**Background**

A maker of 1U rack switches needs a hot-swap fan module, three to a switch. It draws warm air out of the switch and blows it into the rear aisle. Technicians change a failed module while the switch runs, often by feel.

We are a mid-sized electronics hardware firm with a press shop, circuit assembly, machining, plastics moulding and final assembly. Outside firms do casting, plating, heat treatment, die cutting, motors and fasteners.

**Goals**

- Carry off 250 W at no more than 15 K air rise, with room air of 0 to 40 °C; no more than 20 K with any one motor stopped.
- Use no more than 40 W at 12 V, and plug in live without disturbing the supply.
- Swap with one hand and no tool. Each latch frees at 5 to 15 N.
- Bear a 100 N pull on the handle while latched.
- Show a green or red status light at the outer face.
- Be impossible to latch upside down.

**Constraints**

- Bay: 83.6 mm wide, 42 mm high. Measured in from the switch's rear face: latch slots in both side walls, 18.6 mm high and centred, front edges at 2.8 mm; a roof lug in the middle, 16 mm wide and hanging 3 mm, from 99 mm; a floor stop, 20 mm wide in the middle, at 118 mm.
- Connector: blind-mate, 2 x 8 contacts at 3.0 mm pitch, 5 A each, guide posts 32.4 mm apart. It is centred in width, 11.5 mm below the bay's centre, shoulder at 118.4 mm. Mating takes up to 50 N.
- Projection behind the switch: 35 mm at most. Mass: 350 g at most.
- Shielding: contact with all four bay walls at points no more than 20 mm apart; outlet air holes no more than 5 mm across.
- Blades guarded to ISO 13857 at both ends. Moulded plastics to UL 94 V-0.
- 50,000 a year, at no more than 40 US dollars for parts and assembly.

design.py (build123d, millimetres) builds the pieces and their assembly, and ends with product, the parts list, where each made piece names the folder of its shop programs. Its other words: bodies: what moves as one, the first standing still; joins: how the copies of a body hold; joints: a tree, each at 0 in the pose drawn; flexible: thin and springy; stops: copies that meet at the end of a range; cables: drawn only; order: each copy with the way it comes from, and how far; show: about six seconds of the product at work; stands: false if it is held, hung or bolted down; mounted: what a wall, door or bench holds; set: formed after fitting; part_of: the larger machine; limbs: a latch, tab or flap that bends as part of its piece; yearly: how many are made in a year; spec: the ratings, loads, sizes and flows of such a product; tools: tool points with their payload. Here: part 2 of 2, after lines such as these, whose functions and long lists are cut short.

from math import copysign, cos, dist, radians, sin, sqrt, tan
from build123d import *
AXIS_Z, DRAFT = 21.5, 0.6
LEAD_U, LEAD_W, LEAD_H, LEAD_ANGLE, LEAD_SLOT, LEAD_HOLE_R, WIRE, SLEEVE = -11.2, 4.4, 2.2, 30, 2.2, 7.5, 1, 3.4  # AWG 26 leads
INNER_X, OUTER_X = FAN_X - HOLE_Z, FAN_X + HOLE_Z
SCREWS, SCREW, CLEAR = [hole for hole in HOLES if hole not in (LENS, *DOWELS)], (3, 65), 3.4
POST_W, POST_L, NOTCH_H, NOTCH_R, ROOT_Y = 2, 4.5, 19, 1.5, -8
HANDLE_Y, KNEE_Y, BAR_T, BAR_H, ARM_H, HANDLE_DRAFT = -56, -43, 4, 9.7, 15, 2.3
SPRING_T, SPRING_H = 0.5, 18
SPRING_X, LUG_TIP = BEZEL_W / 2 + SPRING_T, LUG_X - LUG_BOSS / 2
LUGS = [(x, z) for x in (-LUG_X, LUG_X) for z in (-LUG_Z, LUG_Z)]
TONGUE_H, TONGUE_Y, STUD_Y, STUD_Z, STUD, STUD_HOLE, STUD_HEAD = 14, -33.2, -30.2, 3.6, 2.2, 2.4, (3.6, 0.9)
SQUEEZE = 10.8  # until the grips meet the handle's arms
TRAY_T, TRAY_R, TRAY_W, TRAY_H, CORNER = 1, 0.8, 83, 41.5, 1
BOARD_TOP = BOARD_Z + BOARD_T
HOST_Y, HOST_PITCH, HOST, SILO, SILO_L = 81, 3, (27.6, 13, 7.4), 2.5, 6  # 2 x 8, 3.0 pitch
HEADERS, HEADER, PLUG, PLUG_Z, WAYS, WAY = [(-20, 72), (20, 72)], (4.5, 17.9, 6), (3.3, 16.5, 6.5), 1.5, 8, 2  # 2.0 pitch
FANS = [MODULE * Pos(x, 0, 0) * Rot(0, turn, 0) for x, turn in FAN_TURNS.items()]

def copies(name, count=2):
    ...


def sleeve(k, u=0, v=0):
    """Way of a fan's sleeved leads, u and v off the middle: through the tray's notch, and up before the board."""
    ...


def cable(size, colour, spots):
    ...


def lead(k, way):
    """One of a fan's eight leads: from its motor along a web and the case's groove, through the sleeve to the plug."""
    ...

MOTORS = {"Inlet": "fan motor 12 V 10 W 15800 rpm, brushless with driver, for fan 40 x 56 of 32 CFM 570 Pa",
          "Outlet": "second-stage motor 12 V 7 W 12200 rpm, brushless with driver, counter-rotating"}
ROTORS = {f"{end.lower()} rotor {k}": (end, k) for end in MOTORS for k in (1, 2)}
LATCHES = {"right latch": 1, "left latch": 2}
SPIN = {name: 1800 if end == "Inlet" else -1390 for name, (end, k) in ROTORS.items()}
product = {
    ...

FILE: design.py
    "pieces": {
        "Bezel": {"folder": "bezel", "material": "PC-ABS V0", "finish": "#4a4a4c plastic"},
        "Label": {"folder": "label", "material": "PET", "finish": "black plastic"},
        "Latch spring": {"folder": "latch_spring", "material": "stainless steel 420", "finish": "blackened steel", "flexible": True},
        "Latch grip": {"folder": "latch_grip", "material": "PC-ABS V0", "finish": "#8e2f45 plastic", "set": True},
        "Finger frame": {"folder": "finger_frame", "material": "stainless spring steel 301", "finish": "stainless steel", "flexible": True},
        "Grille": {"folder": "grille", "material": "steel DC01", "finish": "nickel"},
        "Tray": {"folder": "tray", "material": "galvanised steel DX51D", "finish": "zinc steel"},
        "Light pipe": {"folder": "light_pipe", "material": "PC V0", "finish": "clear"},
        "Interface board": {"folder": "interface_board", "material": "FR4", "finish": "green"},
        "Pad": {"folder": "pad", "material": "felt", "finish": "black felt"},
        **{f"{end} {part}": {"folder": f"{end.lower()}_{part}", "material": "PBT-GF30 V0", "finish": "#353537 plastic"} for end in MOTORS for part in ("case", "impeller")},
        **{f"{end} motor {part}": {"bought": motor, "material": "steel", "finish": "zinc steel", "grams": grams}
           for end, motor in MOTORS.items() for part, grams in (("stator", 14), ("rotor", 9))},
        "Fan plug": {"bought": "crimp plug 1 x 8, 2.0 pitch, 2 A, on the fan's leads", "material": "PA66 V0", "finish": "white plastic", "grams": 1},
        "Fan header": {"bought": "shrouded header 1 x 8, 2.0 pitch, 2 A", "material": "PA66 V0", "finish": "white plastic", "grams": 0.6},
        "Host connector": {"bought": "blind-mate receptacle 2 x 8, 3.0 pitch, right angle, guide posts, three contact lengths, 5 A a contact", "material": "PA66 V0", "finish": "black plastic", "grams": 5},
        "Fan screw": {"bought": "ISO4762 M3x65"},
        "Insert": {"bought": "INSERT M3x6"},
        "Latch screw": {"bought": "TAPPING 2.2x6.5"},
        "Board screw, thread lock": {"bought": "ISO7045 M3x5"},  # with a dry nylon patch
        "Standoff": {"bought": "STANDOFF M3x4"},
    },
    "bodies": {"frame": ["Bezel-1"], **{name: [f"{end} motor rotor-{k}", f"{end} impeller-{k}"] for name, (end, k) in ROTORS.items()}},
    "joins": [["Label-1", "Bezel-1", "glue"], ["Light pipe-1", "Tray-1", "snap"], ["Host connector-1", "Interface board-1", "solder"],
              *[[standoff, "Tray-1", "press"] for standoff in copies("Standoff", 4)], *[[insert, "Bezel-1", "press"] for insert in copies("Insert", len(SCREWS))],
              *[[f"{a}-{k}", f"{b}-{k}", how] for k in (1, 2)
                for a, b, how in (("Latch grip", "Latch spring", "stake"), ("Pad", "Inlet case", "glue"), ("Fan plug", "Fan header", "press"))],
              *[[f"{end} motor {a}-{k}", f"{end} {b}-{k}", how] for end, k in ROTORS.values() for a, b, how in (("stator", "case", "press"), ("rotor", "impeller", "overmould"))],
              *[[header, "Interface board-1", "solder"] for header in copies("Fan header")]],
    "joints": [{"name": name, "type": "hinge", "on": "frame", "moves": name, "at": list(FANS[k - 1].position), "axis": [0, 1, 0]} for name, (end, k) in ROTORS.items()],
    "limbs": [{"name": name, "of": f"Latch spring-{k}", "box": [[OUTER_X, TONGUE_Y - 1, -SPRING_H], [TRAY_W, ROOT_Y, SPRING_H]],
               "at": [(3 - 2 * k) * (SPRING_X - SPRING_T / 2), ROOT_Y, AXIS_Z], "axis": [0, 0, 2 * k - 3], "range": [0, SQUEEZE], "with": [f"Latch grip-{k}"]} for name, k in LATCHES.items()],
    "stops": [{"joint": name, "at": SQUEEZE, "between": [f"Latch grip-{k}", "Bezel-1"]} for name, k in LATCHES.items()],
    "cables": [lead(k, way) for k in (0, 1) for way in range(WAYS)] + [cable(SLEEVE, "black", sleeve(k)) for k in (0, 1)],
    # Each rotor is balanced in two planes before it goes in. The crimped leads pass the cases' holes and the tray's notches, and are then loaded into their plugs.
    "order": [
        {"put": ["Bezel-1"]},
        {"put": copies("Insert", len(SCREWS)), "from": [0, 1, 0], "travel": 15},
        {"put": ["Label-1"], "from": [0, -1, 0], "travel": 35},
        *[step for name, k in LATCHES.items() for step in (
            {"group": name, "steps": [{"put": [f"Latch grip-{k}"]}, {"put": [f"Latch spring-{k}"], "from": [2 * k - 3, 0, 0], "travel": 25}]},
            {"put": [f"@{name}"], "from": [3 - 2 * k, 0, 0], "travel": 25})],
        {"put": copies("Latch screw", len(LUGS)), "from": [0, 1, 0], "travel": 15},
        {"put": ["Finger frame-1"], "from": [0, 1, 0], "travel": 15},
        {"put": ["Grille-1"], "from": [0, 1, 0], "travel": 10},
        *[step for end, side in (("Outlet", -1), ("Inlet", 1)) for k in (1, 2) for step in (
            {"group": f"{end} wheel {k}", "steps": [{"put": [f"{end} motor rotor-{k}"]}, {"put": [f"{end} impeller-{k}"], "from": [0, side, 0], "travel": 40}]},
            {"group": f"{end} stage {k}", "steps": [{"put": [f"{end} case-{k}"]},
                                                    {"put": [f"{end} motor stator-{k}"], "from": [0, side, 0], "travel": 40},
                                                    {"put": [f"@{end} wheel {k}"], "from": [0, side, 0], "travel": 40}]},
            {"put": [f"@{end} stage {k}"], "from": [0, 1, 0], "travel": 40})],
        {"group": "tray", "steps": [{"put": ["Tray-1"]}, {"put": copies("Standoff", 4), "from": [0, 0, -1], "travel": 10}]},
        {"put": ["@tray"], "from": [0, 1, 0], "travel": 20},
        {"put": copies("Fan screw", len(SCREWS)), "from": [0, 1, 0], "travel": 110},
        {"put": ["Light pipe-1"], "from": [0, 1, 0], "travel": 125},
        {"group": "board", "steps": [{"put": ["Interface board-1"]}, {"put": ["Host connector-1", *copies("Fan header")], "from": [0, 0, 1], "travel": 10}]},
        {"put": ["@board"], "path": [[0, 0, 0.3], [0, 40, 0]]},
        {"put": copies("Board screw, thread lock", 4), "from": [0, 0, 1], "travel": 40},
        {"put": copies("Fan plug"), "from": [0, 0, 1], "travel": 12},
        {"put": copies("Pad"), "from": [0, 0, -1], "travel": 10},
    ],
    "show": [{"move": {name: SQUEEZE for name in LATCHES}, "seconds": 1}, {"move": {name: 0 for name in LATCHES}, "seconds": 0.6},
             {"light": True, "seconds": 0.6}, {"move": SPIN, "seconds": 4, "steady": True}],
    "stands": False, "mounted": ["Tray-1", *copies("Latch spring")], "part_of": "network switch",
    "spec": {
        "volts": 12, "watts": 34, "grams": 300, "rpm": 15800, "celsius": [-40, 70],  # in store; it runs at 0 to 40
        "mates": [["Inlet case-1", "fan 40"]],
        "swap": {"pull": [0, -1, 0], "grip": "Bezel-1", "release": "right latch", "tools": False},  # both latches are squeezed
        "air": {"in": [0, 1, 0], "watts": 250, "rise": 15},
        "loads": [{"on": "Bezel-1", "newtons": 100, "way": [0, -1, 0], "at": [0, HANDLE_Y + BAR_T, AXIS_Z]},
                  {"on": "Host connector-1", "newtons": 50, "way": [0, -1, 0], "at": [0, HOST_Y + HOST[1], AXIS_Z + BOARD_TOP + HOST[2] / 2]}],
    },
}
